**Traffic police robot on a wheeled base**

**Who needs it, and why**
- City traffic police want a life-size, uniformed figure that drives to a junction and gives the standard hand signals, so that officers needn't stand in traffic.
- We sell through dealers, who also repair it in their own workshops with hand tools.

**What it must do**
- Show its level arms over a saloon car's roof (1,450 mm), with a span of at least 1,500 mm.
- Hold a baton or stop sign of 0.5 kg in each hand, and bring a hanging arm level within 1 s.
- Turn its head at least 50° each way.
- See traffic all round, speak, and take its timing from the signal controller by radio.
- Drive at 1.5 m/s or more, and turn round in one sweep within a 3 m lane.

**Limits**
- Height up to 2,200 mm, for the delivery van. Base up to 750 x 1,000 mm. Mass up to 125 kg.
- At least 50 mm of ground clearance.
- Stands safely on a 6° slope in a 15 m/s wind.
- Works outdoors from -10 to 55 °C, in rain and road spray.
- 48 V, to suit the depots' chargers; 7 hours on a charge at an average of 230 W.
- An emergency stop to ISO 13850 cuts power to all drives. The arms must not drop when it is pressed.

**Look**
- It must read as an officer from across a junction: no bare machinery or cables between cap and shoes, except at the hands and wrists.

**Volume, cost and maker**
- 110 a year.
- Works cost below €30,000.
- We are a builder of special machines. No single tool may cost more than €4,000, and two fitters assemble every robot.

**Design reasoning**

**What tips it over**

A tall figure on a small base has to stay upright first. I estimate 112 kg with the centre of mass at 570 mm, still to be confirmed by a tilt test. Wind at 15 m/s presses 0.5 x 1.2 x 15² = 135 Pa. On about 0.9 m² of front, with a drag factor of 1.2, that is 146 N. At 1.2 m up it makes 175 N m, and the 6° slope adds 112 x 9.81 x 0.57 x sin 6° = 65 N m. The rear axle lies 290 mm behind the middle and resists with 317 N m, against 240. The usual margin is 1.5, so the rear axle must move to 290 x 1.5 x 240 / 317 = 330 mm. Both arms held level in front add 2 x 14 = 28 N m, so the front axle must move from 310 to 290 x 1.5 x 268 / 317, or about 370 mm. From the side the wind meets less area: about 163 N m against 264 N m from a half track of 242 mm. One arm held out adds 14 N m, and wheels steered by 25° stand 8 mm further in. That leaves 256 / 177 = 1.45, so the wheels must also move out by 10 mm a side.

So the heavy things go low. The 17.5 kg battery stands 75 mm above the road, between two steel side plates.

**Four wheels that all steer**

Castors would be cheaper. But a 180 mm castor with 45 mm of trail sweeps a 135 mm radius. Even in a 750 mm wide base its contact point can swing in to 195 mm from the middle. That cuts the sideways resistance from 264 to 213 N m.

Front steering alone fails the lane. The arches allow 25°, which gives a circle of about 3.7 m. With both axles steering, the turning centre lies 159 + 300 / tan 25° = 802 mm from the middle, and the body sweeps about 2.3 m. With the axles moved out it lies 159 + 350 / tan 25° = 910 mm away, and the sweep grows to about 2.5 m.

Each wheel is a bought hub motor of 10 N m with a parking brake. The slope and rolling drag need about 3 N m per wheel. At rated torque a wheel pushes 10 / 0.09 = 111 N, 83 mm outside its steering axis. That loads the steering with 9.2 N m, and the actuator gives 14.

The knuckle is milled from 6061. A threefold shock of 825 N, 59 mm outside the leg's inner face, bends the 36 x 10 mm plate above the leg to 49 N m / 600 mm³ = 81 MPa. 6061 yields at about 275.

**Legs that only stand**

Walking legs or a turning waist would add drives that no signal needs, so the cost aim rules them out. The base turns the figure instead.

One central column would show between the trouser legs. Two 50 x 3 mm steel tubes hide inside them and carry the looms. With the front axle moved out, a forward pull at the shoulders tips the robot at 317 x 370 / 290 / 1.575 = 257 N. That puts 167 N m into each post at its foot, or 34 MPa, so the robot tips long before a post bends. A 15 mm pelvis plate joins the posts, and a 40 mm aluminium extrusion carries the shoulders.

**Arms: torque, speed and stop**

The shoulders sit at 1,575 mm, so the lower edge of a level hand is at 1,534 mm. Span is 2 x (195 + 258 + 242 + 189) = 1,768 mm.

With estimated masses of 2.2 kg at 0.18 m, 1.1 at 0.40, 0.5 at 0.57 and the 0.5 kg load at 0.58, a level arm asks 14 N m of the shoulder. Reaching 180°/s in 0.2 s with about 0.8 kg m² adds 13 N m. A size 17 strain-wave reducer, rated at 30 N m here, covers both. A size 14, rated at 10, can't even hold the arm. It does suit the elbow and upper-arm twist, which need 4.6 N m.

Complete bought joints would work too. But there are eight in each robot, 880 a year, and the cost aim favours building them. Both sizes share carrier, brake, driver board and cover. The housings are turned, with the stator seat and bearing seat bored in one chucking. A 0.4 N m brake on the motor shaft holds 40 N m at the joint when power goes.

That brake also sets the arm's strength. Someone who pulls the hand forward folds the wrist, then slips the elbow at 40 / 0.242 = 165 N. The shoulder can't yield in that direction. At its cable hole the shoulder bracket is only 26 x 7 mm, so it sees 165 x 452 / 212 = 352 MPa. 6061 would yield, so the milled links from the shoulder to the wrist fork are 7075. But the reducer's friction helps the brake: at about 70% efficiency the stress is 352 / 0.7 = 503 MPa, where 7075 yields too. The bracket must grow from 7 to 9 mm there.

**A wrist that fits the cuff**

Forearm twist, wrists and neck use small bought actuators. One placed on the wrist's bend axis would reach 50 mm from the centre, past the 41 mm half-width of the palm. I put it 40 mm back in a fork and couple it through two equal 40-tooth gears. The fork then reaches only 30 mm.

A bent wrist carries about 0.7 N m, against 2 rated. Worm drives hold the fingers' grip without current.

**Shapes without expensive tools**

At 110 a year, and €4,000 a tool, injection moulds are out. The base and trunk shells are vacuum-formed, so their sides lean for release. Arm covers, hands and skull are sintered nylon, which allows pockets from several sides. The frame is laser-cut steel, welded; the arm links are milled.

The base shell is clamped under the deck between two foam gaskets. Steel sleeves 7 mm long take the bolts' force, so the ABS isn't crushed. Foam formers on posts and spine fill out the uniform.

**Power, stop and cables**

The battery holds 48 x 40 = 1,920 Wh, and 7 h at 230 W needs 1,610. Converters make 24 V for the small drives and 12 V for computer and sensors.

The stop button opens a contactor. The drives lose power and the brakes close, while the computer stays on. At 2 m/s the wheel brakes could tip it, so each is ordered with 8 N m. Together they grip with 4 x 8 / 0.09 = 356 N, which holds against slope and wind, 115 + 146 = 261 N, and tips with 356 x 0.57 + 146 x 0.63 = 295 N m at worst, against 317 as drawn, or 361 from a moved rear axle. Six cameras, two of them behind the sunglasses, and a lidar watch the traffic.

The drives' cables climb the left leg, the leads of cameras and loudspeaker the right. In the arms one cable runs from driver to driver through hollow joints with an 11 mm bore. A tie on a glued base is to grip the left wheel driver's cable beside its socket; the model has no ties yet.

**Building and mending it**

The order is welded frame, fitted trays, corner units, base shell, deck with legs, spine, shoulders and arms. Then the figure is dressed, and wrists, hands and head go on last.

The base's electronics and the battery come down on three trays, held by M5 screws from below. Their cut edges are broken before painting, to spare fingers and cables.

The robot has to be lifted for that, and it can't be yet: it needs removable lifting eyes above its centre of mass. Their seats on the shoulder frame and their way through the uniform have to be worked out. Blocks from the tool kit then go under the wheels, so that nobody works beneath a hanging robot. Four M5 rods with nuts, from the same kit, take the place of the belly tray's corner screws before the others come out, and catch the tray if it slips. It weighs 25.6 kg with the battery, so even a single rod would see only 251 N / 14.2 mm² = 18 MPa.

**Check against the brief**

- Over a 1,450 mm roof: met, 1,534 mm under the hand and about 1,455 mm at the armpit. Span: met, 1,768 mm.
- 0.5 kg in each hand: met at every arm joint; the fingers' grip is to be tested. Hanging to level: met on paper, about 0.7 s.
- Head turn: met, 60° each way.
- Seeing, speaking, radio link: fitted; coverage to be tested.
- Speed: met, 2 m/s. Lane: met with the arms lowered, about 2.5 m, or 2.7 with the axles moved; level arms would then sweep 3.6 m, so the controller must lower them first. It can't spin on the spot, so it shunts to face another road.
- Height: met, 1,950 mm. Base: met, about 640 x 880 mm, or 660 x 980 with the wheels moved. Mass: 112 kg by estimate, 13 under the limit; to be weighed with the longer base.
- Ground clearance: met, 65.5 mm under the bumper.
- Slope and wind: missed until the wheels are moved. It stands on paper, but 317 against 240 N m is a margin of 1.3, not the usual 1.5; tilt test to come. There are no springs, so uneven ground can unload a wheel; softer tyres or springs have to be worked out.
- -10 to 55 °C, rain and spray: to be tested. Damp would attack bare boards and open bearings, so the driver, hand and power boards are varnished, and the wrist's pivot bearings are ordered with seals.
- 48 V: met. 7 hours: met on nominal capacity, missed in the cold. At -10 °C LiFePO4 gives about 80%, or 1,540 Wh against 1,610, so the battery needs a heater or more cells; then to be tested in the cold.
- Emergency stop: power is cut as asked; conformity to ISO 13850 is to be tested, and the post's black top must turn yellow behind the red button. ISO 13850 advises 0.6 to 1.7 m. On a short pedestal the button would be only 286 mm up, and one would have to stoop, so it stands on a steel post behind the legs, 650 mm up. A push of 200 N at its top bends the post's 6 mm foot to about 116 MPa, half of what mild steel bears.
- Arms stay up: met as far as the elbow, missed beyond it. Forearm twist and wrist have no brake, so a hand can sag. Their actuators need one, and the wrist a longer fork, because the tilt actuator already swings past its neighbour with under 3 mm to spare.
- Look: met on the figure, where only hands and wrists are bare; missed at the stop. From in front its black post shows between the trouser legs, up to 650 mm. In the longer base it must stand 75 mm to one side, behind a leg. From the side and behind it shows even there, so the buyer has yet to be asked whether that will do.
- No tool above €4,000: not costed; forming and sintering serve it.
- Two fitters, 110 a year: to be tested; bench-built modules and trays serve it.
- €30,000: not costed. Rigid legs, one joint family and the absence of injection moulds serve it.
- Repair with hand tools: not shown. Trays and joint modules unscrew, but a module's bearings are pressed and its stator glued, so dealers need whole modules as spares.

The controller limits two joints beside the trunk. A roll 45° further in would drive the arm into the shoulder frame, so it ends where the arm is parallel with the trunk, and the elbow brings the hand across. The chin lies 4 mm above the collar and 57 mm ahead of the nod's axis, so the head nods down only 3°, which takes 57 x sin 3° = 3 mm. It looks up by 20°.

Weak spots remain. A lowered arm has to stand about 20° out, because its sleeve meets the chest shell there, and the arm meets the belt pouch about 5° further in. The roll's range doesn't prevent that, since an arm held out in front uses all of it, so the controller still needs a second limit for lowered arms. The lead between the wrist actuators is 4 mm short at full bend.

The model that follows still lacks the longer and wider base, the lifting eyes, the thicker shoulder bracket, the braked forearm and wrist, and a battery fit for the cold. These steps hold up its release:

1. Redraw the base, some 980 mm long and 20 mm wider, with the stop's post behind a leg.
2. Tilt it, and stop it at full speed.
3. Draw the lifting eyes, and load-test them.
4. Redraw forearm and wrist fork round the braked actuators, with a longer lead between them, and thicken the shoulder bracket.
5. Give the battery a heater or more cells, run it at -10 °C, and hose the robot down.
6. Cost parts and tools, and time two fitters on the first robot.

design.py (build123d, millimetres) builds the pieces and their assembly, and ends with product, the parts list, where each made piece names the folder of its shop programs. Its other words: bodies: what moves as one, the first standing still; joins: how the copies of a body hold; joints: a tree, each at 0 in the pose drawn; loops: pins that close a linkage; couples: gears, screws, belts and cables; rolls: how it runs on the floor; cables: drawn only; order: each copy with the way it comes from, and how far; show: about six seconds of the product at work; along: threaded on before the wire is fixed; slings: cloth or cord fast to two bodies; yearly: how many are made in a year; spec: the ratings, loads, sizes and flows of such a product; drives: what moves each axis; tools: tool points with their payload. Part 1 of 4:

FILE: design.py
"""Traffic police humanoid on a wheeled base. It faces -y; its left is +x."""

import math
from bisect import bisect
from collections import defaultdict, namedtuple
from contextlib import contextmanager
from functools import cache
from itertools import accumulate

from build123d import *


HEIGHT = 1950

# ---- Pose, degrees: arm lift above level, elbow, wrist bend and wrist tilt of each arm; the head's turn
Pose = namedtuple("Pose", "lift elbow bend tilt")
POSE = {"left": Pose(3, 28, -28, -1), "right": Pose(-6, 0, 0, -6)}
HEAD_TURN = -18

# ---- Screws: pitch, clearance hole, head diameter, key
METRIC = {2: (0.4, 2.4, 3.8, 1.5), 2.5: (0.45, 2.9, 4.5, 2), 3: (0.5, 3.4, 5.5, 2.5), 4: (0.7, 4.5, 7, 3), 5: (0.8, 5.5, 8.5, 4),
          6: (1, 6.6, 10, 5), 8: (1.25, 9, 13, 6), 10: (1.5, 11, 16, 8)}
LEAD_IN, PIN_PRESS, BOND_GAP = 0.4, 0.02, 0.02

# ---- Base
TRACK, TYRE_D, TYRE_W, HUB_D = 484, 180, 66, 138
FRONT_AXLE, REAR_AXLE = -310, 290
FRAME_Y = (FRONT_AXLE + REAR_AXLE) / 2
KINGPIN_X, STEER_Z, STEER_RANGE = 159, 151, 25  # as far as the tyres clear the arches
STEER_FLANGE, STEER_PILOT, STEER_BOLTS, STEER_OUT_BOLTS = 84, 58, 74, 40
KNUCKLE_D, KNUCKLE_TOP, KNUCKLE_IN, KNUCKLE_OUT, KNUCKLE_W, AXLE_D, AXLE_FLATS, AXLE_L = 52, 10, 24, 42, 36, 16, 13, 36
FLOOR_Z, PLATE, BEAM_Z, BEAM_T, TOP_Z = 70, 5, 152, 8, 255
BAY_Z = FLOOR_Z + PLATE
SILL_TOP = BAY_Z + PLATE
WEB_X, BULKHEAD_Y, MEMBER_HALF, SILL_X = 104, 170, 365, (90, 124)
# Three trays are screwed under the sills, and come down with all that stands on them
BELLY_SCREWS, WING_SCREWS = [(97, y) for y in (-350, -195, 195, 350)], [(117, y) for y in (-145, 0, 145)]
WING_X, WING_Y, NOSE_Y = 262, (-172, 156), -412
BUMPER_D, BUMPER_WALL, BUMPER_X, BUMPER_Y, BUMPER_R, BUMPER_LEG = 14, 2, 140, -466, 55, 28
BATTERY = (204, 336, 165)
BAR_Y, BAR_W, PAD_T, PAD_GAP = 110, 40, 10, 7  # the tray presses the battery into foam under two bars
DECK, DECK_R, DECK_Z, DECK_T, MAT_T = (390, 440), 50, 267, 10, 1
DECK_BOLTS = [(x, y) for x in (-160, 160) for y in (-170, -60, 60, 170)]
DECK_TOP = DECK_Z + DECK_T
GASKET_T, GASKET_GAP, GASKET_W, SHELL_WALL, SHELL_RIM_Z = 3, 2, 15, 3, 80
SHELL_OPENING = (350, 400, 40)
LIDAR_AT, LIDAR_HOLE, STOP_HOLE, BEAM_SCREWS = -68, 54, 50, 62
STOP_FOOT, STOP_H = 6, 466  # the post's foot plate, and its top
STOP_SCREWS = [Pos(s * BEAM_SCREWS / 2, y, STOP_FOOT) for s in (-1, 1) for y in (0, -LIDAR_AT)]
# Units on the floor pan: middle, size, distance between the two screws, and the sockets on top. Those in the middle lie crosswise
Unit3 = namedtuple("Unit3", "places size screws sockets")
BOXES = {"Wheel driver": Unit3([(-203, -92), (203, -92)], (96, 128, 32), 138, [(0, -45), (0, 0), (0, 45)]),
         "Computer": Unit3([(-203, 68)], (110, 130, 60), 142, [(x, y) for x in (-8, 8) for y in range(-50, 51, 20)]),
         "Main fuse": Unit3([(140, 118)], (28, 52, 30), 62, [(0, -18), (0, 0), (0, 18)]),
         "Contactor": Unit3([(226, 118)], (44, 46, 58), 58, [(-10, 12), (-10, -12), (12, 0)]),
         "Servo converter": Unit3([(0, -240)], (48, 150, 36), 162, [(0, -50)]),
         "Logic converter": Unit3([(0, -384)], (48, 150, 36), 162, [(0, -60)]),
         "Radio router": Unit3([(0, 233)], (48, 120, 30), 132, [(0, 45)])}
SOCKET_H, NUT_H = 4, 4
POWER_BOARD, POWER_BOARD_AT, POWER_BOARD_HOLES, PCB = (130, 90), (194, 31), (120, 80), 1.6
TUB_WALL, TUB_H, POWER_STANDOFF = 2, 65, 10
POWER_BOARD_Z = BAY_Z + TUB_WALL + POWER_STANDOFF
POWER_PLUGS = {"standby": (-44, 33), "return": (-18, 33), "drive": (18, 33), "coil": (44, 33),
               **{name: (22 * k - 44, -9) for k, name in enumerate(("left arm", "right arm", "servo converter", "right wheels", "left wheels"))},
               **{name: (14 * k - 49, -33) for k, name in enumerate(("neck", "computer", "right strobe", "stop", "logic converter", "front steering", "rear steering", "left strobe"))}}
# The shell's half from nose to tail: at each station (x, y, z) from under the deck, over the shoulder and the crease, down to the rim.
SHELL = [[(0, -170, 265), (0, -215, 265), (0, -250, 265), (0, -315, 249), (0, -400, 216), (0, -452, 190), (0, -456, 172), (0, -457, 138), (0, -464, 122), (0, -467, 60)],
         [(60, -170, 265), (65, -215, 265), (68, -250, 265), (70, -315, 249), (72, -398, 216), (74, -449, 190), (74, -453, 172), (74, -454, 138), (75, -461, 122), (75, -464, 60)],
         [(110, -168, 265), (122, -213, 265), (128, -248, 265), (134, -310, 249), (140, -390, 216), (146, -438, 190), (148, -442, 172), (149, -443, 138), (151, -449, 122), (152, -452, 60)],
         [(135, -160, 265), (160, -203, 265), (176, -236, 265), (182, -292, 253), (188, -362, 223), (196, -404, 193), (199, -407, 175), (200, -408, 140), (202, -411, 122), (204, -414, 60)],
         [(146, -148, 265), (180, -185, 265), (204, -212, 265), (222, -258, 257), (237, -316, 230), (248, -352, 201), (252, -355, 182), (253, -356, 142), (254, -357, 122), (257, -359, 60)],
         [(152, -128, 265), (188, -155, 265), (216, -176, 265), (245, -208, 259), (274, -254, 234), (289, -281, 207), (293, -283, 186), (295, -284, 144), (296, -285, 122), (299, -286, 60)],
         [(154, -90, 265), (190, -110, 265), (218, -124, 265), (250, -144, 259), (281, -172, 234), (296, -190, 207), (300, -191, 186), (302, -192, 144), (303, -192, 122), (306, -193, 60)],
         [(154, -32, 265), (190, -40, 265), (218, -44, 265), (250, -50, 258), (281, -60, 233), (296, -66, 207), (300, -66, 186), (302, -66, 144), (303, -66, 122), (306, -66, 60)],
         [(154, 32, 265), (190, 40, 265), (218, 44, 265), (250, 50, 258), (282, 58, 234), (298, 62, 207), (302, 62, 186), (304, 62, 144), (305, 62, 122), (308, 62, 60)],
         [(154, 90, 265), (190, 110, 265), (218, 124, 265), (251, 142, 261), (285, 166, 239), (301, 178, 210), (305, 179, 188), (307, 180, 144), (308, 180, 122), (311, 181, 60)],
         [(152, 128, 265), (188, 155, 265), (216, 176, 265), (246, 205, 261), (277, 248, 240), (292, 272, 211), (296, 274, 189), (298, 275, 144), (299, 276, 122), (302, 277, 60)],
         [(146, 148, 265), (180, 185, 265), (204, 212, 265), (222, 254, 260), (239, 308, 238), (250, 338, 208), (254, 341, 186), (255, 343, 144), (256, 344, 122), (258, 346, 60)],
         [(128, 162, 265), (150, 206, 265), (164, 240, 265), (170, 290, 258), (176, 350, 234), (182, 378, 204), (184, 383, 182), (185, 385, 144), (186, 386, 122), (187, 389, 60)],
         [(70, 170, 265), (78, 215, 265), (84, 250, 265), (86, 300, 257), (88, 358, 232), (90, 385, 202), (90, 390, 180), (90, 392, 144), (90, 393, 122), (90, 396, 60)],
         [(0, 170, 265), (0, 215, 265), (0, 250, 265), (0, 300, 257), (0, 358, 232), (0, 385, 202), (0, 390, 180), (0, 392, 144), (0, 393, 122), (0, 396, 60)]]
FRONT_ARCH = [(-424, 60), (-432, 140), (-400, 180), (-320, 194), (-226, 197), (-208, 150), (-200, 60)]
REAR_ARCH = [(180, 60), (188, 150), (206, 196), (300, 196), (366, 182), (380, 140), (382, 60)]
ARCH_R = 14
# Trims: outline, its corner radius, and the plane that it is drawn on
NOSE_TRIM = ([(-148, 81), (-98, 121), (98, 121), (148, 81)], 2, Plane.XZ)
SIDE_TRIM = ([(-176, 104), (-200, 178), (-150, 200), (-22, 214), (-34, 192), (-140, 164)], 5, Plane.YZ)
NOSE_RECESS = (89, 111, 100, 0.75)  # from and to in height, half width at its foot, lean of its ends
TRIM_GAP, TRIM_T, CAMERA_D, CAMERA_ROOM = 0.2, 2.7, 16, 25
# Fittings in the shell: a point near each, and its hole
SHELL_FITTINGS = [("Camera", (0, -457, 160), CAMERA_D), ("Camera", (305, -162, 178), CAMERA_D), ("Camera", (-305, -162, 178), CAMERA_D), ("Camera", (-70, 392, 128), CAMERA_D),
                  ("Strobe", (300, 55, 208), 12), ("Strobe", (-300, 55, 208), 12), ("Charging socket", (312, 150, 124), 24), ("Main switch", (70, 392, 128), 22)]
FITTING_D, FITTING_L = {name: d for name, _, d in SHELL_FITTINGS}, {"Camera": 24, "Strobe": 12, "Charging socket": 20, "Main switch": 34}

# ---- Legs and trunk
LEG_X, POST_D, POST_WALL, PELVIS_Z, PELVIS_T, PLUG_T, PLUG_BOLTS, LOOM_BORE = 98, 50, 3, 1130, 15, 12, 32, 16
FOOT, FOOT_Y, FOOT_T = (76, 150), -22, 10
FOOT_BOLTS = [(x, FOOT_Y + y) for x in (-24, 24) for y in (-58, 58)]
SPINE, SPINE_PORTS, FOAM_T, LOOM_X = 40, 27, 20, 38
SHOULDER_X, SHOULDER_Z = 195, 1575
FRAME_HALF, FRAME_T, FRAME_DEPTH, FRAME_SCREWS = 45, 8, 92, (-36, 0, 36)
SPINE_Z, SPINE_TOP = PELVIS_Z + PELVIS_T, SHOULDER_Z - FRAME_HALF - FRAME_T
SOLE_T = 20
# Rows of a sculpted body: height, from and to across, depth in front of and behind the side seam, fullness (2 is an ellipse)
SHOE = [(-6, -49, 49, 132, 128, 2.9), (14, -49, 49, 132, 128, 2.9), (32, -47, 47, 124, 126, 2.7), (44, -45, 45, 92, 123, 2.5), (58, -44, 44, 54, 119, 2.3),
        (78, -42, 42, 26, 112, 2.2), (98, -40, 40, 12, 106, 2.2), (116, -40, 40, 9, 105, 2.2)]
SHOE_Y, SHOE_H, LACES = -42, 110, (54, 62, 70, 78, 86)
TROUSERS = [(375, 46, 152, 70, 76, 2.3), (420, 45, 157, 72, 76, 2.3), (470, 44, 162, 70, 74, 2.2), (545, 37, 162, 70, 76, 2.2), (630, 36, 158, 70, 74, 2.2), (715, 38, 156, 72, 70, 2.2),
            (800, 34, 156, 76, 72, 2.2), (880, 25, 159, 82, 80, 2.2), (965, 11, 165, 88, 90, 2.3), (1010, 0, 169, 91, 98, 2.4), (1050, -20, 174, 93, 106, 2.5),
            (1125, -75, 178, 96, 114, 2.6), (1175, -120, 164, 97, 112, 2.7), (1220, -140, 144, 97, 104, 2.7), (1265, -134, 134, 94, 96, 2.7)]
TROUSER_HEM, TROUSER_TOP = 388, 1252
TORSO = [(1218, -151, 151, 107, 113, 2.7), (1255, -145, 145, 105, 107, 2.7), (1290, -140, 140, 102, 102, 2.7), (1310, -139, 139, 102, 102, 2.7), (1345, -139, 139, 102, 102, 2.7),
         (1365, -142, 142, 106, 103, 2.7), (1400, -152, 152, 114, 106, 2.7), (1440, -166, 166, 123, 109, 2.7), (1480, -184, 184, 130, 112, 2.7), (1530, -194, 194, 130, 112, 2.8),
         (1585, -196, 196, 114, 107, 2.8), (1625, -190, 190, 90, 92, 2.7), (1650, -174, 174, 72, 78, 2.5), (1667, -122, 122, 63, 69, 2.3), (1681, -72, 72, 59, 64, 2.1),
         (1696, -61, 61, 58, 62, 2.1), (1720, -59, 59, 56, 60, 2.1)]
ARMHOLE_X, JACKET_HEM, COLLAR_TOP, VEST_HEM, VEST_NECK_R = 168, 1230, 1707, 1358, 6.5
VEST_NECK = {-1: [(0, 1574), (76, 1686), (76, 1780), (-76, 1780), (-76, 1686)], 1: [(-62, 1655), (62, 1655), (76, 1686), (76, 1780), (-76, 1780), (-76, 1686)]}
LEG_SHELL = [(420, -44, 44, 52, 52, 2.2), (560, -51, 51, 60, 60, 2.2), (715, -49, 49, 58, 58, 2.2), (860, -54, 54, 66, 66, 2.2), (1000, -61, 61, 76, 76, 2.2)]
HIP_SHELL = [(1075, -160, 160, 70, 70, 2.7), (1130, -165, 165, 80, 80, 2.7), (1180, -151, 151, 85, 85, 2.7), (1228, -132, 132, 85, 85, 2.7)]
CLOTH, LAYER_GAP, BODY_WALL, SEAM, DRAFT = 1, 0.15, 2.3, 0.3, 0.07
LAYER = CLOTH + LAYER_GAP
JACKET_DEPTH, CHEST_DEPTH = LAYER, 5
# Panels: rows, depth of the outer face under them, wall, then x and z from and to
Panel = namedtuple("Panel", "rows depth wall x z")
FULL = (-ARMHOLE_X, ARMHOLE_X)
LEG_PANEL = Panel(LEG_SHELL, 0, BODY_WALL, (-70, 70), (432, 988))
HIP_PANEL = Panel(HIP_SHELL, 0, BODY_WALL, (-170, 170), (1085, 1218))
CHEST_PANEL = Panel(TORSO, CHEST_DEPTH, BODY_WALL, (-ARMHOLE_X + 6, ARMHOLE_X - 6), (1345, 1683))  # ends under the nodding chin
SHELL_SCREW_X, SHELL_SCREW_Z, SHELL_POSTS, SHELL_GRIP = 20, SPINE_TOP + FRAME_T / 2, {-1: 75, 1: 57}, 3.95
SOUND_HOLE, SOUND_HOLES = 8, [(x, z) for x in range(-36, 37, 12) for z in (1462, 1474, 1486)]  # behind the vest's mesh
TROUSER_PANEL = Panel(TROUSERS, 0, CLOTH, (0.1, 190), (TROUSER_HEM, TROUSER_TOP))
JACKET_PANEL = Panel(TORSO, JACKET_DEPTH, CLOTH, FULL, (JACKET_HEM, COLLAR_TOP))
VEST_PANEL = Panel(TORSO, 0, CLOTH, FULL, (VEST_HEM, 1690))
CHEST_TAPE = Panel(TORSO, -LAYER, CLOTH, FULL, (1512, 1577))
WAIST_TAPE = Panel(TORSO, -LAYER, CLOTH, FULL, (1395, 1443))
ZIP = Panel(TORSO, -2 * LAYER, CLOTH, (-6, 6), (VEST_HEM, 1577))
PATCH = Panel(TORSO, -2 - LAYER_GAP, 2, (54, 126), (1598, 1628))
BELT_Z, BELT_W, BELT_T, BELT_IN, BELT_R, BELT_GAP = 1299, 56, 3, (276, 202), 94, 2
BUCKLE, BUCKLE_RING, KEEPER_X = (76, 58, 8), (38, 28, 1.2), 44
POUCH, POUCH_X, POUCH_TOP, POUCH_LENGTH = (40, 72), 154, 1388, {"left": 193, "right": 169}
EPAULETTE, EPAULETTE_AT, EPAULETTE_SLOPE = (92, 40, 4), (124, 0, 1666), 17

# ---- Joint module: z = 0 is the output face, the motor lies behind it
Size = namedtuple("Size", "name gear flange bolt bolts spigot output output_bolts stack rated peak")
LARGE = Size("Large", 17, 80, 4, 71, 60, 50, 36, 14, 30, 70)
SMALL = Size("Small", 14, 72, 3, 66, 54, 44, 32, 8, 10, 36)
RING_T, RING_GAP, RING_RIM = 8, 1, 2
CASE_Z, FLANGE_Z, FLANGE_T, REGISTER_D, REGISTER_H = -RING_GAP - RING_T, -23, 8, 48, 1.5
BODY_D, STATOR_D, ROTOR_D, STATOR_Z = 60, 50, 30, -34.5
SHAFT_D, SHAFT_BORE, SHAFT_SEAT, BEARING_D, BEARING_W = 17, 14, 19.5, 26, 5
BEARING_SEAT, JOURNAL = BEARING_D - 0.015, SHAFT_D + 0.012
SHAFT_END, WAVE_Z = 16, (-21, -14)
HUB_SEAT = SHAFT_END + 0.03  # wave generator and brake disc are pressed on up to a shoulder: 6 N m at the least interference
PHASE_BUSH, WRIST_BUSH, NECK_BUSH, LOOM_BUSH = (5, 3.2, 6), (8, 5, 7), (10, 7, 5.5), (LOOM_BORE, 12, FRAME_T)  # hole, bore, length
BUSH_GRIP = 0.3
TUBE_D, TUBE_BORE, PILOT_D, PILOT_H, DOWEL_D = 13, 11, 20, 3, 3
CARRIER_T, CARRIER_SPIGOT, CARRIER_BOLTS, BRAKE_BOLTS, BRAKE_L, BRAKE_FLANGE, STANDOFF_L = 4, 2, 55, 44, 10, 2.5, 14
BOARD_D, BOARD_HOLE, COVER_L, COVER_WALL = 55, 14, 27, 1.5
FIRST_POST, PHASE_WAY, BRAKE_PLUG, RIM_PLUG, HUB_PLUG = 90, (0, -20), (-17, 14), -26, 13
RATIO = 100

# ---- Arm, drawn level: x runs out along it from the shoulder's centre
UPPER_ARM, FOREARM = 258, 242
PITCH_FACE, ROLL_FACE, TWIST_FACE, ELBOW_FACE, LEG_T = -53, -33, 71, -40, 7
BEAM_W, BEAM_STEP, BEAM_FOOT, REDUCER_ROOM, RIB_H, RIB_END, COVER_SCREWS = 48, 6, 110, 46, 7, 42, (90, 108)
FOREARM_FACE, FORK_BACK, FORK_STEP, LOOM_WAY, LOOM_HOLE = 92, -66, -25, 51, 18
SERVO_D, SERVO_L, SERVO_BACK_BOLTS, SERVO_OUT_BOLTS, SERVO_PILOT, SERVO_BORE = 46, 50, 34, 31, 10, 7
MINI_D, MINI_L, MINI_BACK_BOLTS, MINI_OUT_BOLTS, MINI_PILOT = 30, 30, 22, 11, 4
FORK_BOLTS, FORK_W, FORK_ARM, CROSS_HALF, CROSS_W, TILT_FACE = 17, 22, 4.5, 20, 18, 13
PIVOT_BEARING = (9, 4)
PIVOT_SEAT = PIVOT_BEARING[0] + BOND_GAP  # too small a ring to press: it is bonded
GEAR_MODULE, GEAR_TEETH, GEAR_W, BACKLASH = 1, 40, 5, 0.08
GEAR_CENTRES, GUARD_T = GEAR_MODULE * GEAR_TEETH, 2
FORK_TOP, FORK_ROOF, FORK_BOTTOM, FORK_R = CROSS_HALF + 0.2, MINI_L - CROSS_HALF, -CROSS_HALF - GEAR_W - 0.2, 3.2
# Sleeve and covers: along the arm, from and to in height, depth in front and behind, fullness
SLEEVE = [(-50, -128, 86, 76, 74, 2.5), (0, -106, 78, 74, 72, 2.4), (70, -89, 60, 66, 66, 2.3), (140, -77, 50, 60, 60, 2.4), (205, -67, 50, 57, 57, 2.6), (258, -60, 50, 56, 56, 2.8),
          (320, -57, 47, 52, 52, 2.7), (380, -48, 43, 46, 46, 2.3), (425, -45, 42, 43, 43, 2.2), (455, -50, 41, 43, 43, 2.2), (520, -52, 41, 43, 43, 2.2)]
SLEEVE_SEAMS = {"left": (ARMHOLE_X + 0.1, 300, 535, 648), "right": (ARMHOLE_X + 0.1, 300, 569, 668)}
# The sleeves are fixed along the top of the covers.
UPPER_COVER = [(60, -56, 61, 48, 48, 2.3), (100, -56, 53.5, 48, 48, 2.3), (140, -54, 48, 48, 48, 2.4), (215, -52, 42, 47, 47, 2.8)]
FOREARM_COVER = [(80, -42, 42, 40, 40, 2.1), (120, -42, 42, 39, 39, 2.1), (150, -39, 41.5, 37, 37, 2), (185, -35, 39, 34, 34, 2)]
COVER_JOIN = (120, 42)
PITCH_RANGE, TWIST_RANGE, ELBOW_RANGE = (-205, 60), (-135, 135), (-15, 135)
# Pins stop the shoulder's pitch and the arm's twist 3 degrees past their ranges
Stop = namedtuple("Stop", "d radius angle")
PITCH_STOP, TWIST_STOP, STOP_L = Stop(6, 40, sum(PITCH_RANGE) / 2), Stop(5, 36.6, 0), 12
PITCH_CLOCK, TWIST_EARS = 22.5, 8

# ---- Hand: x runs out from the wrist's centre, the palm faces -y, the thumb is up
KNUCKLE_X, FINGER_Y, FINGER_Z = 102, 1, (32, 10.5, -10.5, -32)
PHALANX, FINGERTIP, LONG_FINGERTIP, FINGER_W, PIN_D, KEY = 46, 34, 41, 15.6, 2, 3
PIN_BOND, PIN_RUN = PIN_D + 0.15, PIN_D + 0.3
LINK_A, LINK_B, LINK_T = (4.4, 3), (3.8, -3.6), 1
GEARBOX_W, GEARBOX_R, GEARBOX_L, GEARMOTOR_L = 9, 7.5, 16, 40
PALM_X, PALM_HALF, PALM_FRONT, HEEL_FRONT, PALM_PLATE_T = (31, 93), 41, -12, -25, 2.5
PALM_SCREWS = [(x, z) for x in (66, 84) for z in (-21.25, 21.25)]
THUMB_SWING, THUMB_BEND, THUMB_L, THUMB_SET, THUMB_TIP_SET = (41, -15, 6), (16.5, 40), 31, 70, 26
HAND_BOARD, HAND_BOARD_AT, HAND_BOARD_HOLES = (25, 62), (47, 4), 54
HAND_PLUGS = [(8.5, -19), (8.5, -9.5), (8.5, 9.5), (8.5, 19), (-8.5, 8), (-8.5, -8)]  # four fingers, thumb swing, thumb bend

# ---- Head: the origin is the middle of the neck's pitch axis
NECK_Z, YAW_Z = 1730, SHOULDER_Z + FRAME_HALF + FRAME_T + SERVO_L
FACE_SEAM, FACE_TOP, SKULL_TOP, SKIN, SKULL_WALL, NECK_BALL = -25, 90, 100, 2.5, 2.5, 50
HEAD = [(-19, -16, 16, 52, 6, 2), (-16, -29, 29, 66, 14, 1.9), (-8, -42, 42, 72, 34, 1.9), (5, -53, 53, 73, 62, 2), (20, -62, 62, 75, 82, 2.1), (45, -69, 69, 74, 98, 2.3),
        (70, -72, 72, 71, 107, 2.4), (104, -73, 73, 72, 110, 2.4)]
# Relief of the face: x, z, half width, half height above and below, rise
FEATURES = [(0, 43, 9, 25, 7.5, 17), (11, 39, 6, 6, 5, 5), (0, 23, 17, 5.5, 3, 3.5), (0, 14.5, 15, 3, 5, 3.5), (0, 18.7, 21, 2.2, 2.2, -0.8), (0, -5, 18, 8, 8, 3), (42, 42, 16, 14, 18, 3)]
EYES, EYE_Y, PEGS, PEG_D = (28, 72), -91, (10, 84), 6
LENS = [(0, 90), (84, 90), (84, 78), (69, 72), (61, 60), (51, 53), (38, 50), (25, 52), (16, 59), (9, 70), (4, 75), (0, 75)]
CAP_Y, CAP_OVAL, CAP_R, BRIM_T, FELT = -16, 1.1, 92, 3, 2
CAP_SCREWS = [(-50, 38), (50, 38), (-40, -62), (40, -62)]
SKULL_SCREWS = [(s * x, z) for s in (-1, 1) for x, z in ((60.5, 58), (63, 86))]

CUT, KEEP = Mode.SUBTRACT, Mode.INTERSECT
ON, UNDER = (Align.CENTER, Align.CENTER, Align.MIN), (Align.CENTER, Align.CENTER, Align.MAX)
X, Y, Z = Vector(1, 0, 0), Vector(0, 1, 0), Vector(0, 0, 1)


# ======== Features ========

def facing(at, z, x=None):
    """The place at a point whose z looks that way."""
    return Plane(at, x_dir=x, z_dir=z).location


def circle(d, count, first=0.0, z=0.0):
    """Places on a bolt circle."""
    return [Rot(0, 0, first + 360 * k / count) * Pos(d / 2, 0, z) for k in range(count)]


def rod(d, z0, z1, mode=Mode.ADD, at=Pos()):
    """A cylinder along the z of one place, or of each of several."""
    with Locations([p * Pos(0, 0, (z0 + z1) / 2) for p in (at if isinstance(at, list) else [at])]):
        Cylinder(d / 2, abs(z1 - z0), mode=mode)


def block(x, y, z, mode=Mode.ADD, at=Pos()):
    """A box from and to along each axis."""
    with Locations([p * Pos(*(sum(v) / 2 for v in (x, y, z))) for p in (at if isinstance(at, list) else [at])]):
        Box(*(abs(v[1] - v[0]) for v in (x, y, z)), mode=mode)


def clearance(d, depth, at, sink=0.0):
    """Clearance holes for screws, down from these places, with a counterbore if the head sinks."""
    rod(METRIC[d][1], 0, -depth, CUT, at)
    if sink:
        rod(METRIC[d][2] + 0.6, 0, -sink, CUT, at)


def tapped(d, depth, at):
    """Blind tapped holes; the tap drill goes three pitches further."""
    pitch = METRIC[d][0]
    rod(d, 0, -depth, CUT, at)
    rod(round(d - pitch, 2), 0, -depth - 3 * pitch, CUT, at)


def seat(d, depth, at=Pos()):
    """A bore with a lead-in at its mouth."""
    rod(d, 0, -depth, CUT, at)
    with Locations(at):
        Cone(d / 2, d / 2 + LEAD_IN, LEAD_IN, align=UNDER, mode=CUT)


def outline(points, r=0.0, plane=Plane.XY):
    """A polygon with rounded corners, as a sketch on that plane."""
    turn = sum(a[0] * b[1] - a[1] * b[0] for a, b in zip(points, [*points[1:], points[0]]))
    with BuildSketch(plane) as sketch:
        Polygon(*(points if turn > 0 else points[::-1]), align=None)
        if r:
            fillet(sketch.vertices(), r)
    return sketch.sketch


def pad(w, h, r, plane=Plane.XY, at=(0, 0)):
    """A rounded rectangle, as a sketch on that plane."""
    with BuildSketch(plane) as sketch, Locations(at):
        RectangleRounded(w, h, r)
    return sketch.sketch


def lug(d, length, w, plane, spread=0):
    """A round end at the plane's origin, drawn out across by its spread, with a shank along its x."""
    with BuildSketch(plane) as sketch:
        if spread:
            SlotCenterToCenter(spread, d, rotation=90)
        else:
            Circle(d / 2)
        with Locations((length / 2, 0)):
            Rectangle(length, w)
        if w < d:
            fillet(sketch.vertices().filter_by(lambda v: abs(abs(v.Y) - w / 2) < 1e-6 and v.X < d / 2), 10)
    return sketch.sketch


def spin(steps, mode=Mode.ADD):
    """Revolves an outline of (diameter, z)."""
    revolve(outline([(d / 2, z) for d, z in steps], plane=Plane.XZ), Axis.Z, mode=mode)


def both(points):
    """A half outline and its mirror image across x."""
    return [*points, *((-x, y) for x, y in points[::-1] if x)]


# ======== Sculpted surfaces: rows give a net of points, a net gives a face, two faces give a wall ========

def through(rows, count):
    """Rows at even steps along a fair curve that follows the given ones."""
    steps = [math.hypot(b[0] - a[0], max(abs(v - u) for u, v in zip(a[1:], b[1:]))) for a, b in zip(rows, rows[1:])]
    run, out = [0, *accumulate(steps)], []
    rates = [[(v - u) / h for u, v in zip(a, b)] for a, b, h in zip(rows, rows[1:], steps)]
    slopes = [rates[0], *([2 * p * q / (p + q) if p * q > 0 else 0 for p, q in zip(a, b)] for a, b in zip(rates, rates[1:])), rates[-1]]
    for i in range(count):
        s = i * run[-1] / (count - 1)
        k = min(bisect(run, s), len(steps)) - 1
        t, h = (s - run[k]) / steps[k], steps[k]
        out.append([(1 + 2 * t) * (1 - t) ** 2 * a + t * (1 - t) ** 2 * h * p + t * t * (3 - 2 * t) * b + t * t * (t - 1) * h * q
                    for a, b, p, q in zip(rows[k], rows[k + 1], slopes[k], slopes[k + 1])])
    for _ in range(3):
        out = [out[0], *([(p + 2 * q + r) / 4 for p, q, r in zip(*three)] for three in zip(out, out[1:], out[2:])), out[-1]]
    return out


def spot(row, angle, side=0):
    """The point of a row at that angle from +x. A half, in front (side -1) or behind (1), leans in for draft."""
    z, x0, x1, front, back, n = row
    c, s = math.cos(angle), math.sin(angle)
    r = (abs(c) ** n + abs(s) ** n) ** (-1 / n)
    y = (back if (side or s) > 0 else front) * r * s
    return Vector((x0 + x1) / 2 + ((x1 - x0) / 2 - DRAFT * y * side) * r * c, y, z)


def half_net(rows, side, count=80):
    """The front or back half of a body, and a little past its side seam."""
    return [[spot(row, math.pi * ((side < 0) - 0.05 + 1.1 * k / 44), side) for k in range(45)] for row in through(rows, count)]


def ring_net(rows, count=40, around=48):
    """A body all round; the first and last column meet at its back."""
    return [[spot(row, math.pi * (0.5 + 2 * (k % around) / around)) for k in range(around + 1)] for row in through(rows, count)]


def normals(net):
    def slope(v, k):
        if 0 < k < len(v) - 1:
            return v[k + 1] - v[k - 1]
        if (v[0] - v[-1]).length < 1e-6:
            return v[1] - v[-2]
        return v[1] * 4 - v[0] * 3 - v[2] if k == 0 else v[-1] * 3 - v[-2] * 4 + v[-3]
    columns = list(zip(*net))
    return [[slope(line, j).cross(slope(columns[j], i)).normalized() for j in range(len(line))] for i, line in enumerate(net)]


def sunk(net, depth):
    """The net that lies so deep under this one; the depth may be a rule of the point."""
    return [[p - n * (depth(p) if callable(depth) else depth) for p, n in zip(*pair)] for pair in zip(net, normals(net))]


def surface(net):
    return Face.make_surface_from_array_of_points(net, tol=0.08, min_deg=3)


def rims(face):
    """The free edges of a face: four of a patch, two of a tube."""
    edges = face.edges()
    return [e for e in edges if e.is_closed] or list(edges)


def wall(net, depth, thickness):
    """A solid of even thickness under a net."""
    faces = [surface(sunk(net, d)) for d in (depth, depth + thickness)]
    return Solid(Shell(faces + [Face.make_surface_from_curves(*pair) for pair in zip(*map(rims, faces))])).fix()


def filled(net):
    """The solid inside a net that runs all round, with flat ends."""
    face = surface(net)
    return Solid(Shell([face, *(Face(Wire([e])) for e in rims(face))])).fix()


def bell(v, width):
    return math.exp(-(v / width) ** 2)


def inset(rows, by):
    return [(z, x0 + by, x1 - by, front - by, back - by, n) for z, x0, x1, front, back, n in rows]


def row_at(rows, z):
    return min(through(rows, 400), key=lambda row: abs(row[0] - z))


# ======== Standard parts ========

@cache
def make_cap_screw(d, length):
    _, _, head, key = METRIC[d]
    with BuildPart() as screw:
        spin([(0, -length), (0.76 * d, -length), (d, 0.12 * d - length), (d, 0), (head, 0), (head, 0.9 * d), (head - 0.2 * d, d), (0, d)])
        with BuildSketch(Plane.XY.offset(d)):
            RegularPolygon(key / 2, 6, major_radius=False)
        extrude(amount=-0.55 * d, mode=CUT)
    return screw.part


@cache
def make_countersunk_screw(d, length):
    with BuildPart() as screw:
        spin([(0, -length), (0.8 * d, -length), (d, 0.1 * d - length), (d, -0.62 * d), (2.24 * d, 0), (0, 0)])
        with BuildSketch():
            RegularPolygon(0.31 * d, 6, major_radius=False)
        extrude(amount=-0.44 * d, mode=CUT)
    return screw.part


@cache
def make_button_screw(d, length):
    with BuildPart() as screw:
        spin([(0, -length), (0.78 * d, -length), (d, 0.12 * d - length), (d, 0), (1.9 * d, 0), (1.9 * d, 0.08 * d), (1.72 * d, 0.22 * d), (0.78 * d, 0.55 * d), (0, 0.55 * d)])
        with BuildSketch(Plane.XY.offset(0.55 * d)):
            RegularPolygon(0.31 * d, 6, major_radius=False)
        extrude(amount=-0.33 * d, mode=CUT)
    return screw.part


@cache
def make_tapping_screw(d, length):
    with BuildPart() as screw:
        spin([(0, -length), (0.2 * d, -length), (d, 0.8 * d - length), (d, 0), (1.9 * d, 0), (1.9 * d, 0.48 * d), (1.25 * d, 0.83 * d), (0, 0.83 * d)])
        block((-0.45 * d, 0.45 * d), (-0.1 * d, 0.1 * d), (0.4 * d, d), CUT, circle(0, 2) + circle(0, 2, 90))
    return screw.part


@cache
def make_dowel(d, length):
    with BuildPart() as dowel:
        rod(d, 0, length)
        chamfer(dowel.edges().filter_by(GeomType.CIRCLE), d / 10)
    return dowel.part


def hexagon(flats, height, bore):
    with BuildPart() as nut:
        with BuildSketch():
            RegularPolygon(flats / 2, 6, major_radius=False)
            Circle(bore / 2, mode=CUT)
        extrude(amount=height)
    return nut.part


def bush(outside, bore, z0, z1):
    with BuildPart() as ring:
        rod(outside, z0, z1)
        rod(bore, z0, z1, CUT)
    return ring.part


def make_foot_nut():
    return hexagon(16, 8.4, 10)


def make_axle_nut():
    return hexagon(24, 14.8, AXLE_D)


def make_deck_spacer():
    return bush(18, 8.4, 0, DECK_Z - TOP_Z - PLATE)


def make_weld_nut():
    return hexagon(14, 6.5, 8)


def panel_nut(d):
    return hexagon(d + 4, NUT_H, d)


def make_camera_nut():
    return panel_nut(CAMERA_D)


def make_strobe_nut():
    return panel_nut(FITTING_D["Strobe"])


def make_charging_socket_nut():
    return panel_nut(FITTING_D["Charging socket"])


def make_main_switch_nut():
    return panel_nut(FITTING_D["Main switch"])


def rubber_bush(hole, bore, length):
    return bush(hole + BUSH_GRIP, bore, 0, length)


def make_phase_lead_bush():
    return rubber_bush(*PHASE_BUSH)


def make_wrist_cable_bush():
    return rubber_bush(*WRIST_BUSH)


def make_neck_cable_bush():
    return rubber_bush(*NECK_BUSH)


def make_shell_washer():
    return bush(10, 4.2, 0, 1.8)


def make_loom_bush():
    return rubber_bush(*LOOM_BUSH)


def make_motor_bearing_inner_ring():
    return bush(19.9, SHAFT_D, 0, BEARING_W)


def make_motor_bearing_outer_ring():
    return bush(BEARING_D, 20.3, 0, BEARING_W)


def make_pivot_bearing_inner_ring():
    return bush(5.6, MINI_PILOT, 0, PIVOT_BEARING[1])


def make_pivot_bearing_outer_ring():
    return bush(PIVOT_BEARING[0], 6, 0, PIVOT_BEARING[1])


def standoff(d, flats, length, stud):
    with BuildPart() as post:
        with BuildSketch():
            RegularPolygon(flats / 2, 6, major_radius=False)
        extrude(amount=length)
        rod(d, 0, -stud)
        rod(d, length, length - 7, CUT)
    return post.part


def make_board_standoff():
    return standoff(2.5, 4, STANDOFF_L, 6)


def make_power_board_standoff():
    return standoff(3, 5.5, POWER_STANDOFF, 6)


def make_chest_standoff():
    return standoff(4, 7, SHELL_POSTS[-1], 8)


def make_back_standoff():
    return standoff(4, 7, SHELL_POSTS[1], 8)


# ======== Base ========

def spaced(x, y):
    return [Pos(a * x / 2, b * y / 2) for a in (-1, 1) for b in (-1, 1)]


def box_place(at):
    return Pos(at) * Rot(0, 0, 0 if at[0] else 90)


def box_screws(box, at=None):
    return [(box_place(at) if at else Pos()) * Pos(0, s * box.screws / 2) for s in (-1, 1)]


BOX_SCREWS = [p for box in BOXES.values() for at in box.places for p in box_screws(box, at)]
POWER_BOARD_FEET = [Pos(POWER_BOARD_AT) * p for p in spaced(*POWER_BOARD_HOLES)]


def make_sill():
    """Welded under a side member; the battery passes between the two."""
    (inner, outer), bay = SILL_X, BULKHEAD_Y + BEAM_T + 2
    half = [(outer, MEMBER_HALF), (inner, MEMBER_HALF), (inner, bay), (WEB_X, bay)]
    with BuildPart() as sill:
        extrude(outline([*half, *((x, -y) for x, y in half[::-1])], 2), PLATE)
        rod(5, 0, PLATE, CUT, [Pos(p) for p in BELLY_SCREWS + WING_SCREWS])
    return sill.part


def tray_screws(screws, *sides):
    return [Pos(s * x, FRAME_Y + y) * Rot(180, 0, 0) for s in sides for x, y in screws]


def tray_of(x):
    return "Belly tray" if abs(x) < WEB_X else "Left tray" if x > 0 else "Right tray"


TRAY_SCREWS = {"Belly tray": tray_screws(BELLY_SCREWS, -1, 1), "Left tray": tray_screws(WING_SCREWS, 1), "Right tray": tray_screws(WING_SCREWS, -1)}
TRAY_SINK = 11.2  # head of an ISO 10642 M5


def tray(name, shape):
    with BuildPart() as plate:
        extrude(shape, PLATE)
        with Locations(TRAY_SCREWS[name]):
            CounterSinkHole(METRIC[5][1] / 2, TRAY_SINK / 2, counter_sink_angle=90)
        rod(4, 0, PLATE, CUT, [p for p in BOX_SCREWS if tray_of(p.position.X) == name])
        if name == "Left tray":
            rod(3, 0, PLATE, CUT, POWER_BOARD_FEET)
        if name == "Belly tray":
            rod(12, 0, PLATE, CUT, [Pos(x, y) for x in (-70, 70) for y in (FRONT_AXLE, REAR_AXLE)])  # drains
    return plate.part


def make_belly_tray():
    ear, wide, root = BUMPER_X - BUMPER_D / 2, WEB_X + 12, BUMPER_Y + BUMPER_R + BUMPER_LEG
    return tray("Belly tray", outline(both([(ear, NOSE_Y), (ear, root), (wide, root), (wide, WING_Y[0] - 2), (WEB_X, WING_Y[0] - 2), (WEB_X, WING_Y[1] + 2), (wide, WING_Y[1] + 2),
                                            (wide, FRAME_Y + MEMBER_HALF)]), 3))


def wing(s):
    return pad(WING_X - WEB_X - 1, WING_Y[1] - WING_Y[0], 8, at=(s * (WING_X + WEB_X + 1) / 2, sum(WING_Y) / 2))


def make_left_tray():
    return tray("Left tray", wing(1))


def make_right_tray():
    return tray("Right tray", wing(-1))


def make_bumper():
    """The black bar under the nose; the origin is the middle of its front."""
    root = BUMPER_R + BUMPER_LEG
    with BuildPart() as bar:
        with BuildLine() as way:
            FilletPolyline((BUMPER_X, root), (BUMPER_X, 0), (-BUMPER_X, 0), (-BUMPER_X, root), radius=BUMPER_R)
        with BuildSketch(Plane((BUMPER_X, root, 0), X, -Y)):
            Circle(BUMPER_D / 2)
            Circle(BUMPER_D / 2 - BUMPER_WALL, mode=CUT)
        sweep(path=way.line)
    return bar.part


def make_side_member():
    """Upright plate: x runs along the base, y up."""
    low, high = BEAM_Z - SILL_TOP, TOP_Z - SILL_TOP
    with BuildPart() as member:
        extrude(outline(both([(MEMBER_HALF, 0), (MEMBER_HALF, low), (245, low), (200, high)])), PLATE)
        rod(56, 0, PLATE, CUT, Pos(-FRAME_Y, high))  # way of the leg's loom
        rod(36, 0, PLATE, CUT, [Pos(x, 35) for x in (-215, 215, -300, 300)])
        for x in (-95, 95):
            extrude(pad(90, 70, 20, at=(x, 85)), PLATE, mode=CUT)
    return member.part


def make_bulkhead():
    with BuildPart() as bulkhead:
        block((-WEB_X, WEB_X), (0, BATTERY[2] - PLATE), (0, BEAM_T))
        extrude(pad(140, 100, 20, at=(0, 80)), BEAM_T, mode=CUT)
    return bulkhead.part


def make_top_plate():
    with BuildPart() as plate:
        extrude(pad(*DECK, DECK_R), PLATE)
        extrude(pad(2 * WEB_X, 2 * BULKHEAD_Y + 30, 3, at=(0, FRAME_Y)), PLATE, mode=CUT)
        rod(METRIC[8][1], 0, PLATE, CUT, [Pos(p) for p in DECK_BOLTS])
        rod(24, 0, PLATE, CUT, [Pos(s * (LEG_X + x), y) for s in (-1, 1) for x, y in FOOT_BOLTS if x > 0])
        rod(52, 0, PLATE, CUT, [Pos(s * (WEB_X + 6), 0) for s in (-1, 1)])
    return plate.part


def make_axle_beam():
    """Carries two steering actuators; its tongue carries the lidar at the front."""
    with BuildPart() as beam:
        with BuildSketch():
            SlotCenterToCenter(2 * KINGPIN_X, STEER_FLANGE + 4)
            with Locations((0, LIDAR_AT / 2)):
                RectangleRounded(BEAM_SCREWS + 18, 40 - LIDAR_AT, 16)
        extrude(amount=BEAM_T)
        for s in (-1, 1):
            rod(STEER_PILOT + 0.3, 0, BEAM_T, CUT, Pos(s * KINGPIN_X, 0))
            rod(5, 0, BEAM_T, CUT, [Pos(s * KINGPIN_X, 0) * p for p in circle(STEER_BOLTS, 4, 45)])
        rod(4, 0, BEAM_T, CUT, [Pos(s * BEAM_SCREWS / 2, y) for s in (-1, 1) for y in (0, LIDAR_AT)])
    return beam.part


BATTERY_SOCKETS = [facing((x, BATTERY[1] / 2, 110), Y) for x in (-45, -15, 15, 45)]


def make_battery():
    with BuildPart() as battery:
        Box(*BATTERY, align=ON)
        fillet(battery.edges().filter_by(Axis.Z), 8)
        rod(16, 0, -4, CUT, BATTERY_SOCKETS)
    return battery.part


def make_battery_bar():
    with BuildPart() as bar:
        Box(2 * WEB_X, BAR_W, PLATE, align=ON)
    return bar.part


def make_battery_pad():
    with BuildPart() as foam:
        extrude(pad(BATTERY[0] - 14, BAR_W, 4), PAD_T)
    return foam.part


def flanged_box(box, fins=0):
    w, length, h = box.size
    with BuildPart() as unit:
        extrude(pad(w, length, 3), h)
        extrude(pad(min(w, 60), box.screws + 10, 3), 3)
        clearance(4, 3, [p * Pos(0, 0, 3) for p in box_screws(box)])
        if fins:
            block((-2, 2), (-length / 2, length / 2), (h - 7, h), CUT, [Pos(s * (w / 2 - 6 - 8 * k), 0) for k in range(fins) for s in (-1, 1)])
        rod(12, h, h + SOCKET_H, at=[Pos(p) for p in box.sockets])
    return unit.part


def make_wheel_driver():
    return flanged_box(BOXES["Wheel driver"], 4)


def make_computer():
    return flanged_box(BOXES["Computer"], 4)


def make_contactor():
    return flanged_box(BOXES["Contactor"])


def make_main_fuse():
    return flanged_box(BOXES["Main fuse"])


def make_servo_converter():
    return flanged_box(BOXES["Servo converter"], 2)


def make_logic_converter():
    return flanged_box(BOXES["Logic converter"], 2)


def make_radio_router():
    return flanged_box(BOXES["Radio router"])


def make_power_board():
    with BuildPart() as board:
        extrude(pad(*POWER_BOARD, 3), PCB)
        rod(3.2, 0, PCB, CUT, spaced(*POWER_BOARD_HOLES))
    return board.part


def make_power_board_tub():
    """Keeps the wheels' spray off the board, and drains toward the frame."""
    w, h = (v + 1 for v in POWER_BOARD)
    with BuildPart() as tub:
        extrude(pad(w + 2 * TUB_WALL, h + 2 * TUB_WALL, 3.5 + TUB_WALL), TUB_H)
        extrude(pad(w, h, 3.5, Plane.XY.offset(TUB_WALL)), TUB_H, mode=CUT)
        rod(METRIC[3][1], 0, TUB_WALL, CUT, spaced(*POWER_BOARD_HOLES))
        block((-w / 2 - TUB_WALL, 1 - w / 2), (-5, 5), (TUB_WALL, TUB_WALL + 4), CUT, [Pos(0, y) for y in (-20, 20)])
    return tub.part


def make_lidar():
    with BuildPart() as lidar:
        extrude(pad(BEAM_SCREWS + 14, 40, 12), 4)
        rod(34, 0, 30)
        spin([(0, 30), (52, 30), (52, 64), (40, 68), (34, 74), (0, 74)])
        with Locations((0, 0, 74)):
            Sphere(17, arc_size1=0, align=ON)
        clearance(4, 4, circle(BEAM_SCREWS, 2, z=4))
    return lidar.part


def make_stop_post():
    """Lifts the stop button to where one needn't stoop; its foot covers the rear axle beam's tongue."""
    with BuildPart() as post:
        extrude(pad(BEAM_SCREWS + 14, 40 - LIDAR_AT, 12, at=(0, -LIDAR_AT / 2)), STOP_FOOT)
        spin([(0, STOP_FOOT), (34, STOP_FOOT), (34, 50), (46, 56), (46, STOP_H), (0, STOP_H)])
        clearance(4, STOP_FOOT, STOP_SCREWS)
    return post.part


def make_stop_button():
    """A 22 mm mushroom button; the origin is the foot of its post."""
    with BuildPart() as button:
        spin([(0, STOP_H), (22, STOP_H), (22, STOP_H + 8), (40, STOP_H + 10), (40, STOP_H + 17), (28, STOP_H + 23), (0, STOP_H + 24)])
    return button.part


def make_steering_case():
    with BuildPart() as case:
        top = BEAM_Z + BEAM_T - STEER_Z
        spin([(52.1, 1), (STEER_PILOT, 1), (STEER_PILOT, top), (STEER_FLANGE, top), (STEER_FLANGE, top + 6), (64, top + 6), (64, 50), (58, 53), (0, 53), (0, 20.1), (55.1, 20.1), (55.1, 11.9), (52.1, 11.9)])
        clearance(5, 6, circle(STEER_BOLTS, 4, 45, top + 6))
    return case.part


def make_steering_output():
    with BuildPart() as output:
        spin([(0, -3), (PILOT_D - 0.03, -3), (PILOT_D - 0.03, 0), (52, 0), (52, 12), (55, 12), (55, 20), (0, 20)])
        rod(5, 0, 12, CUT, circle(STEER_OUT_BOLTS, 4, 45))
    return output.part


def make_steering_knuckle():
    """Hangs under the steering actuator; flats in its leg keep the hub motor's axle from turning."""
    drop = STEER_Z - TYRE_D / 2
    with BuildPart() as knuckle:
        extrude(lug(KNUCKLE_D, KNUCKLE_OUT, KNUCKLE_W, Plane.XY), -KNUCKLE_TOP)
        leg = Plane((KNUCKLE_IN, 0, -drop), Z, X)
        extrude(lug(KNUCKLE_W, drop, KNUCKLE_W, leg), KNUCKLE_OUT - KNUCKLE_IN)
        extrude(pad(AXLE_D + 0.1, AXLE_FLATS + 0.1, 3.2, leg), KNUCKLE_OUT - KNUCKLE_IN, mode=CUT)
        seat(PILOT_D, KNUCKLE_TOP)
        clearance(5, KNUCKLE_TOP, circle(STEER_OUT_BOLTS, 4, 45))
    return knuckle.part


def make_hub_motor_stator():
    """z runs outward from the middle of the tyre."""
    shoulder = KINGPIN_X + KNUCKLE_OUT - TRACK / 2
    with BuildPart() as stator:
        spin([(0, shoulder - AXLE_L), (AXLE_D, shoulder - AXLE_L), (AXLE_D, shoulder), (25, shoulder), (25, -22), (112, -22), (112, 22), (25, 22), (25, 30), (0, 30)])
        block((-10, 10), (AXLE_FLATS / 2, 10), (shoulder - AXLE_L, shoulder), CUT, circle(0, 2))
    return stator.part


def make_hub_motor_rotor():
    side = TYRE_W / 2
    with BuildPart() as rotor:
        spin([(25.1, -side - 2), (90, -side - 2), (HUB_D, 2 - side), (HUB_D, side - 1), (HUB_D - 8, side + 4), (84, side + 9), (82, side + 11), (0, side + 11),
              (0, 30.1), (25.1, 30.1), (25.1, 22.1), (113, 22.1), (113, -22.1), (25.1, -22.1)])
        rod(8, side + 3, side + 10, CUT, circle(112, 6))  # wells of the cover's screws
    return rotor.part


def make_tyre():
    side = TYRE_W / 2
    with BuildPart() as tyre:
        rod(TYRE_D, -side, side)
        fillet(tyre.edges().filter_by(GeomType.CIRCLE), 11)
        rod(HUB_D, -side, side, CUT)
        for z in (-11, 11):
            spin([(TYRE_D - 4, z - 1), (TYRE_D + 2, z - 1), (TYRE_D + 2, z + 1), (TYRE_D - 4, z + 1)], CUT)
        for s in (-1, 1):
            block((-3, 2), (-1, 1), (s * (side - 9), s * side), CUT, circle(TYRE_D, 24, 7.5))
    return tyre.part


def fair(points, closed, each):
    """Points on the cubic B-spline that the given ones control."""
    p = [points[-1], *points, *points[:2]] if closed else [points[0] * 2 - points[1], *points, points[-1] * 2 - points[-2]]
    spans = [(i, k / each) for i in range(len(p) - 3) for k in range(each)] + [(len(p) - 4, 1)]
    return [(p[i] * (1 - t) ** 3 + p[i + 1] * (3 * t ** 3 - 6 * t * t + 4) + p[i + 2] * (3 * t * (1 + t - t * t) + 1) + p[i + 3] * t ** 3) / 6 for i, t in spans]


@cache
def shell_net(fine=1):
    """Rings from the rim up to the deck, each from the tail round to the tail."""
    stations = [[Vector(-x, y, z) for x, y, z in s] for s in SHELL[:0:-1]] + [[Vector(p) for p in s] for s in SHELL[:-1]]
    return [fair(list(ring), True, 5 * fine) for ring in zip(*(fair(s[::-1], False, 6 * fine) for s in stations))]


@cache
def on_shell(near):
    """The place on the shell nearest to a point: z looks out, x lies level."""
    p, n = min(((p, n) for pair in zip(shell_net(), normals(shell_net())) for p, n in zip(*pair)), key=lambda both: (both[0] - Vector(near)).length)
    return facing(p, n, Z.cross(n).normalized())


@cache
def nut_seat(near, d):
    """Where a fitting's nut meets the inside of the shell; z looks inward."""
    at = on_shell(near)
    inner = (Plane(at).to_local_coords(p) for line in shell_net(4) for p in line if (p - at.position).length < d / 2 + 4)
    return at * Pos(0, 0, round(min(p.Z for p in inner), 1) - SHELL_WALL) * Rot(180, 0, 0)

def make_base_shell():
    with BuildPart() as shell:
        add(wall(shell_net(), 0, SHELL_WALL))
        block((-400, 400), (-500, 500), (SHELL_RIM_Z, 300), KEEP)
        extrude(pad(*SHELL_OPENING, Plane.XY.offset(TOP_Z)), 20, mode=CUT)
        for arch in (FRONT_ARCH, REAR_ARCH):
            extrude(outline(arch, ARCH_R, Plane.YZ), 400, both=True, mode=CUT)
        rod(LIDAR_HOLE, 190, 280, CUT, Pos(0, FRONT_AXLE + LIDAR_AT))
        rod(STOP_HOLE, 230, 280, CUT, Pos(0, REAR_AXLE))
        for _, near, d in SHELL_FITTINGS:
            rod(d, -10, 10, CUT, on_shell(near))
    return shell.part


def trim_net(trim):
    """The back of a trim. The nose's rises from the shell all round its recess."""
    if trim is SIDE_TRIM:
        return sunk([ring[95:112] for ring in shell_net()[:36]], -TRIM_GAP)
    low, high, half, lean = NOSE_RECESS
    outside = lambda p: max(low - p.Z, p.Z - high, 0.8 * (abs(p.X) - half + lean * (p.Z - low)))
    return sunk([ring[228:333] for ring in shell_net(4)[4:34]], lambda p: -TRIM_GAP - TRIM_T * (1 - bell(max(outside(p), 0), 6)))


def trim_panel(trim):
    with BuildPart() as panel:
        add(wall(trim_net(trim), -TRIM_T, TRIM_T))
        extrude(outline(*trim), 500, mode=KEEP)
    return panel.part


def make_nose_trim():
    return trim_panel(NOSE_TRIM)


@cache
def make_left_side_trim():
    with BuildPart() as trim:
        add(trim_panel(SIDE_TRIM))
        rod(CAMERA_ROOM, -10, 10, CUT, on_shell(SHELL_FITTINGS[1][1]))
    return trim.part


def mirrored(part, about=Plane.YZ):
    with BuildPart() as other:
        add(part)
        mirror(about=about, mode=Mode.REPLACE)
    return other.part


def make_right_side_trim():
    return mirrored(make_left_side_trim())


def make_camera():
    with BuildPart() as camera:
        spin([(0, -FITTING_L["Camera"]), (CAMERA_D - 0.1, -FITTING_L["Camera"]), (CAMERA_D - 0.1, 0.5), (22, 0.5), (22, 2), (19, 3), (13, 3), (12, 1.5), (0, 2.5)])
    return camera.part


def make_strobe():
    with BuildPart() as strobe:
        extrude(pad(76, 22, 10, Plane.XY.offset(0.8)), 9)
        fillet(strobe.edges().group_by(Axis.Z)[-1], 6)
        rod(FITTING_D["Strobe"] - 0.1, -FITTING_L["Strobe"], 1)
    return strobe.part


def make_charging_socket():
    with BuildPart() as socket:
        rod(FITTING_D["Charging socket"] - 0.1, -FITTING_L["Charging socket"], 1)
        extrude(pad(44, 44, 6, Plane.XY.offset(0.6)), 5)
        spin([(0, 5), (36, 5), (36, 13), (28, 18), (0, 18)])
    return socket.part


def make_main_switch():
    with BuildPart() as switch:
        rod(FITTING_D["Main switch"] - 0.1, -FITTING_L["Main switch"], 1)
        spin([(0, 0.5), (29, 0.5), (27, 4), (0, 4)])
        block((-3, 3), (-11, 11), (4, 14))
    return switch.part


def make_deck_gasket():
    with BuildPart() as gasket:
        extrude(pad(*DECK, DECK_R), GASKET_T)
        extrude(pad(*(v - 2 * GASKET_W for v in DECK), DECK_R - GASKET_W), GASKET_T, mode=CUT)
    return gasket.part


def make_deck():
    with BuildPart() as deck:
        extrude(pad(*DECK, DECK_R), DECK_T)
        with Locations([Pos(x, y, DECK_T) for x, y in DECK_BOLTS]):
            CounterSinkHole(METRIC[8][1] / 2, 9, counter_sink_angle=90)
        rod(METRIC[10][1], 0, DECK_T, CUT, [Pos(s * LEG_X + x, y) for s in (-1, 1) for x, y in FOOT_BOLTS])
        rod(30, 0, DECK_T, CUT, [Pos(s * LEG_X, 0) for s in (-1, 1)])
    return deck.part


def make_deck_mat():
    with BuildPart() as mat:
        extrude(pad(*DECK, DECK_R), MAT_T)
        for s in (-1, 1):
            extrude(pad(FOOT[0] + 2, FOOT[1] + 2, 21, at=(s * LEG_X, FOOT_Y)), MAT_T, mode=CUT)
        rod(19, 0, MAT_T, CUT, [Pos(p) for p in DECK_BOLTS])
    return mat.part


# ======== Legs and trunk ========

POST_L = PELVIS_Z - PLUG_T - DECK_TOP - FOOT_T
PLUG_SPIGOT = POST_D - 2 * POST_WALL - 0.3
PLUG = [(LOOM_BORE, PLUG_T), (POST_D - 1, PLUG_T), (POST_D, PLUG_T - 0.5), (POST_D, 0), (PLUG_SPIGOT, 0), (PLUG_SPIGOT, -9), (PLUG_SPIGOT - 2, -10), (LOOM_BORE, -10)]


def make_foot_flange():
    with BuildPart() as flange:
        extrude(pad(*FOOT, 20, at=(0, FOOT_Y)), FOOT_T)
        rod(METRIC[10][1], 0, FOOT_T, CUT, [Pos(p) for p in FOOT_BOLTS])
        rod(30, 0, FOOT_T, CUT)
    return flange.part


def make_leg_post():
    return bush(POST_D, POST_D - 2 * POST_WALL, 0, POST_L)


def make_post_plug():
    with BuildPart() as plug:
        spin(PLUG)
        tapped(6, 14, circle(PLUG_BOLTS, 4, 45, PLUG_T))
    return plug.part


def make_pelvis_bridge():
    with BuildPart() as bridge:
        extrude(pad(2 * LEG_X + 64, 80, 30), PELVIS_T)
        rod(LOOM_BORE, 0, PELVIS_T, CUT, [Pos(x, 0) for x in (-LEG_X, LEG_X)])
        clearance(6, PELVIS_T, [Pos(s * LEG_X, 0, PELVIS_T) * p for s in (-1, 1) for p in circle(PLUG_BOLTS, 4, 45)] + [Pos(0, 0, PELVIS_T) * p for p in spaced(SPINE_PORTS, SPINE_PORTS)])
    return bridge.part


SPINE_CORE = [(8, 0), (0, 8), (-8, 0), (0, -8)]
SPINE_SECTION = [(x * c - y * s, x * s + y * c) for c, s in ((1, 0), (0, 1), (-1, 0), (0, -1)) for x, y in ((20, -18), (20, -5), (12, -5), (12, 5), (20, 5), (20, 18))]


def make_spine():
    """A 40 x 40 profile with four channels; the looms run beside it."""
    length = SPINE_TOP - SPINE_Z
    with BuildPart() as spine:
        extrude(outline(SPINE_SECTION), length)
        extrude(outline(SPINE_CORE), length, mode=CUT)
        tapped(6, 18, [end * p for end in (Pos(0, 0, length), Rot(180, 0, 0)) for p in spaced(SPINE_PORTS, SPINE_PORTS)])
    return spine.part


SIDE_PLATE_X = SHOULDER_X + PITCH_FACE - RING_GAP - RING_T / 2
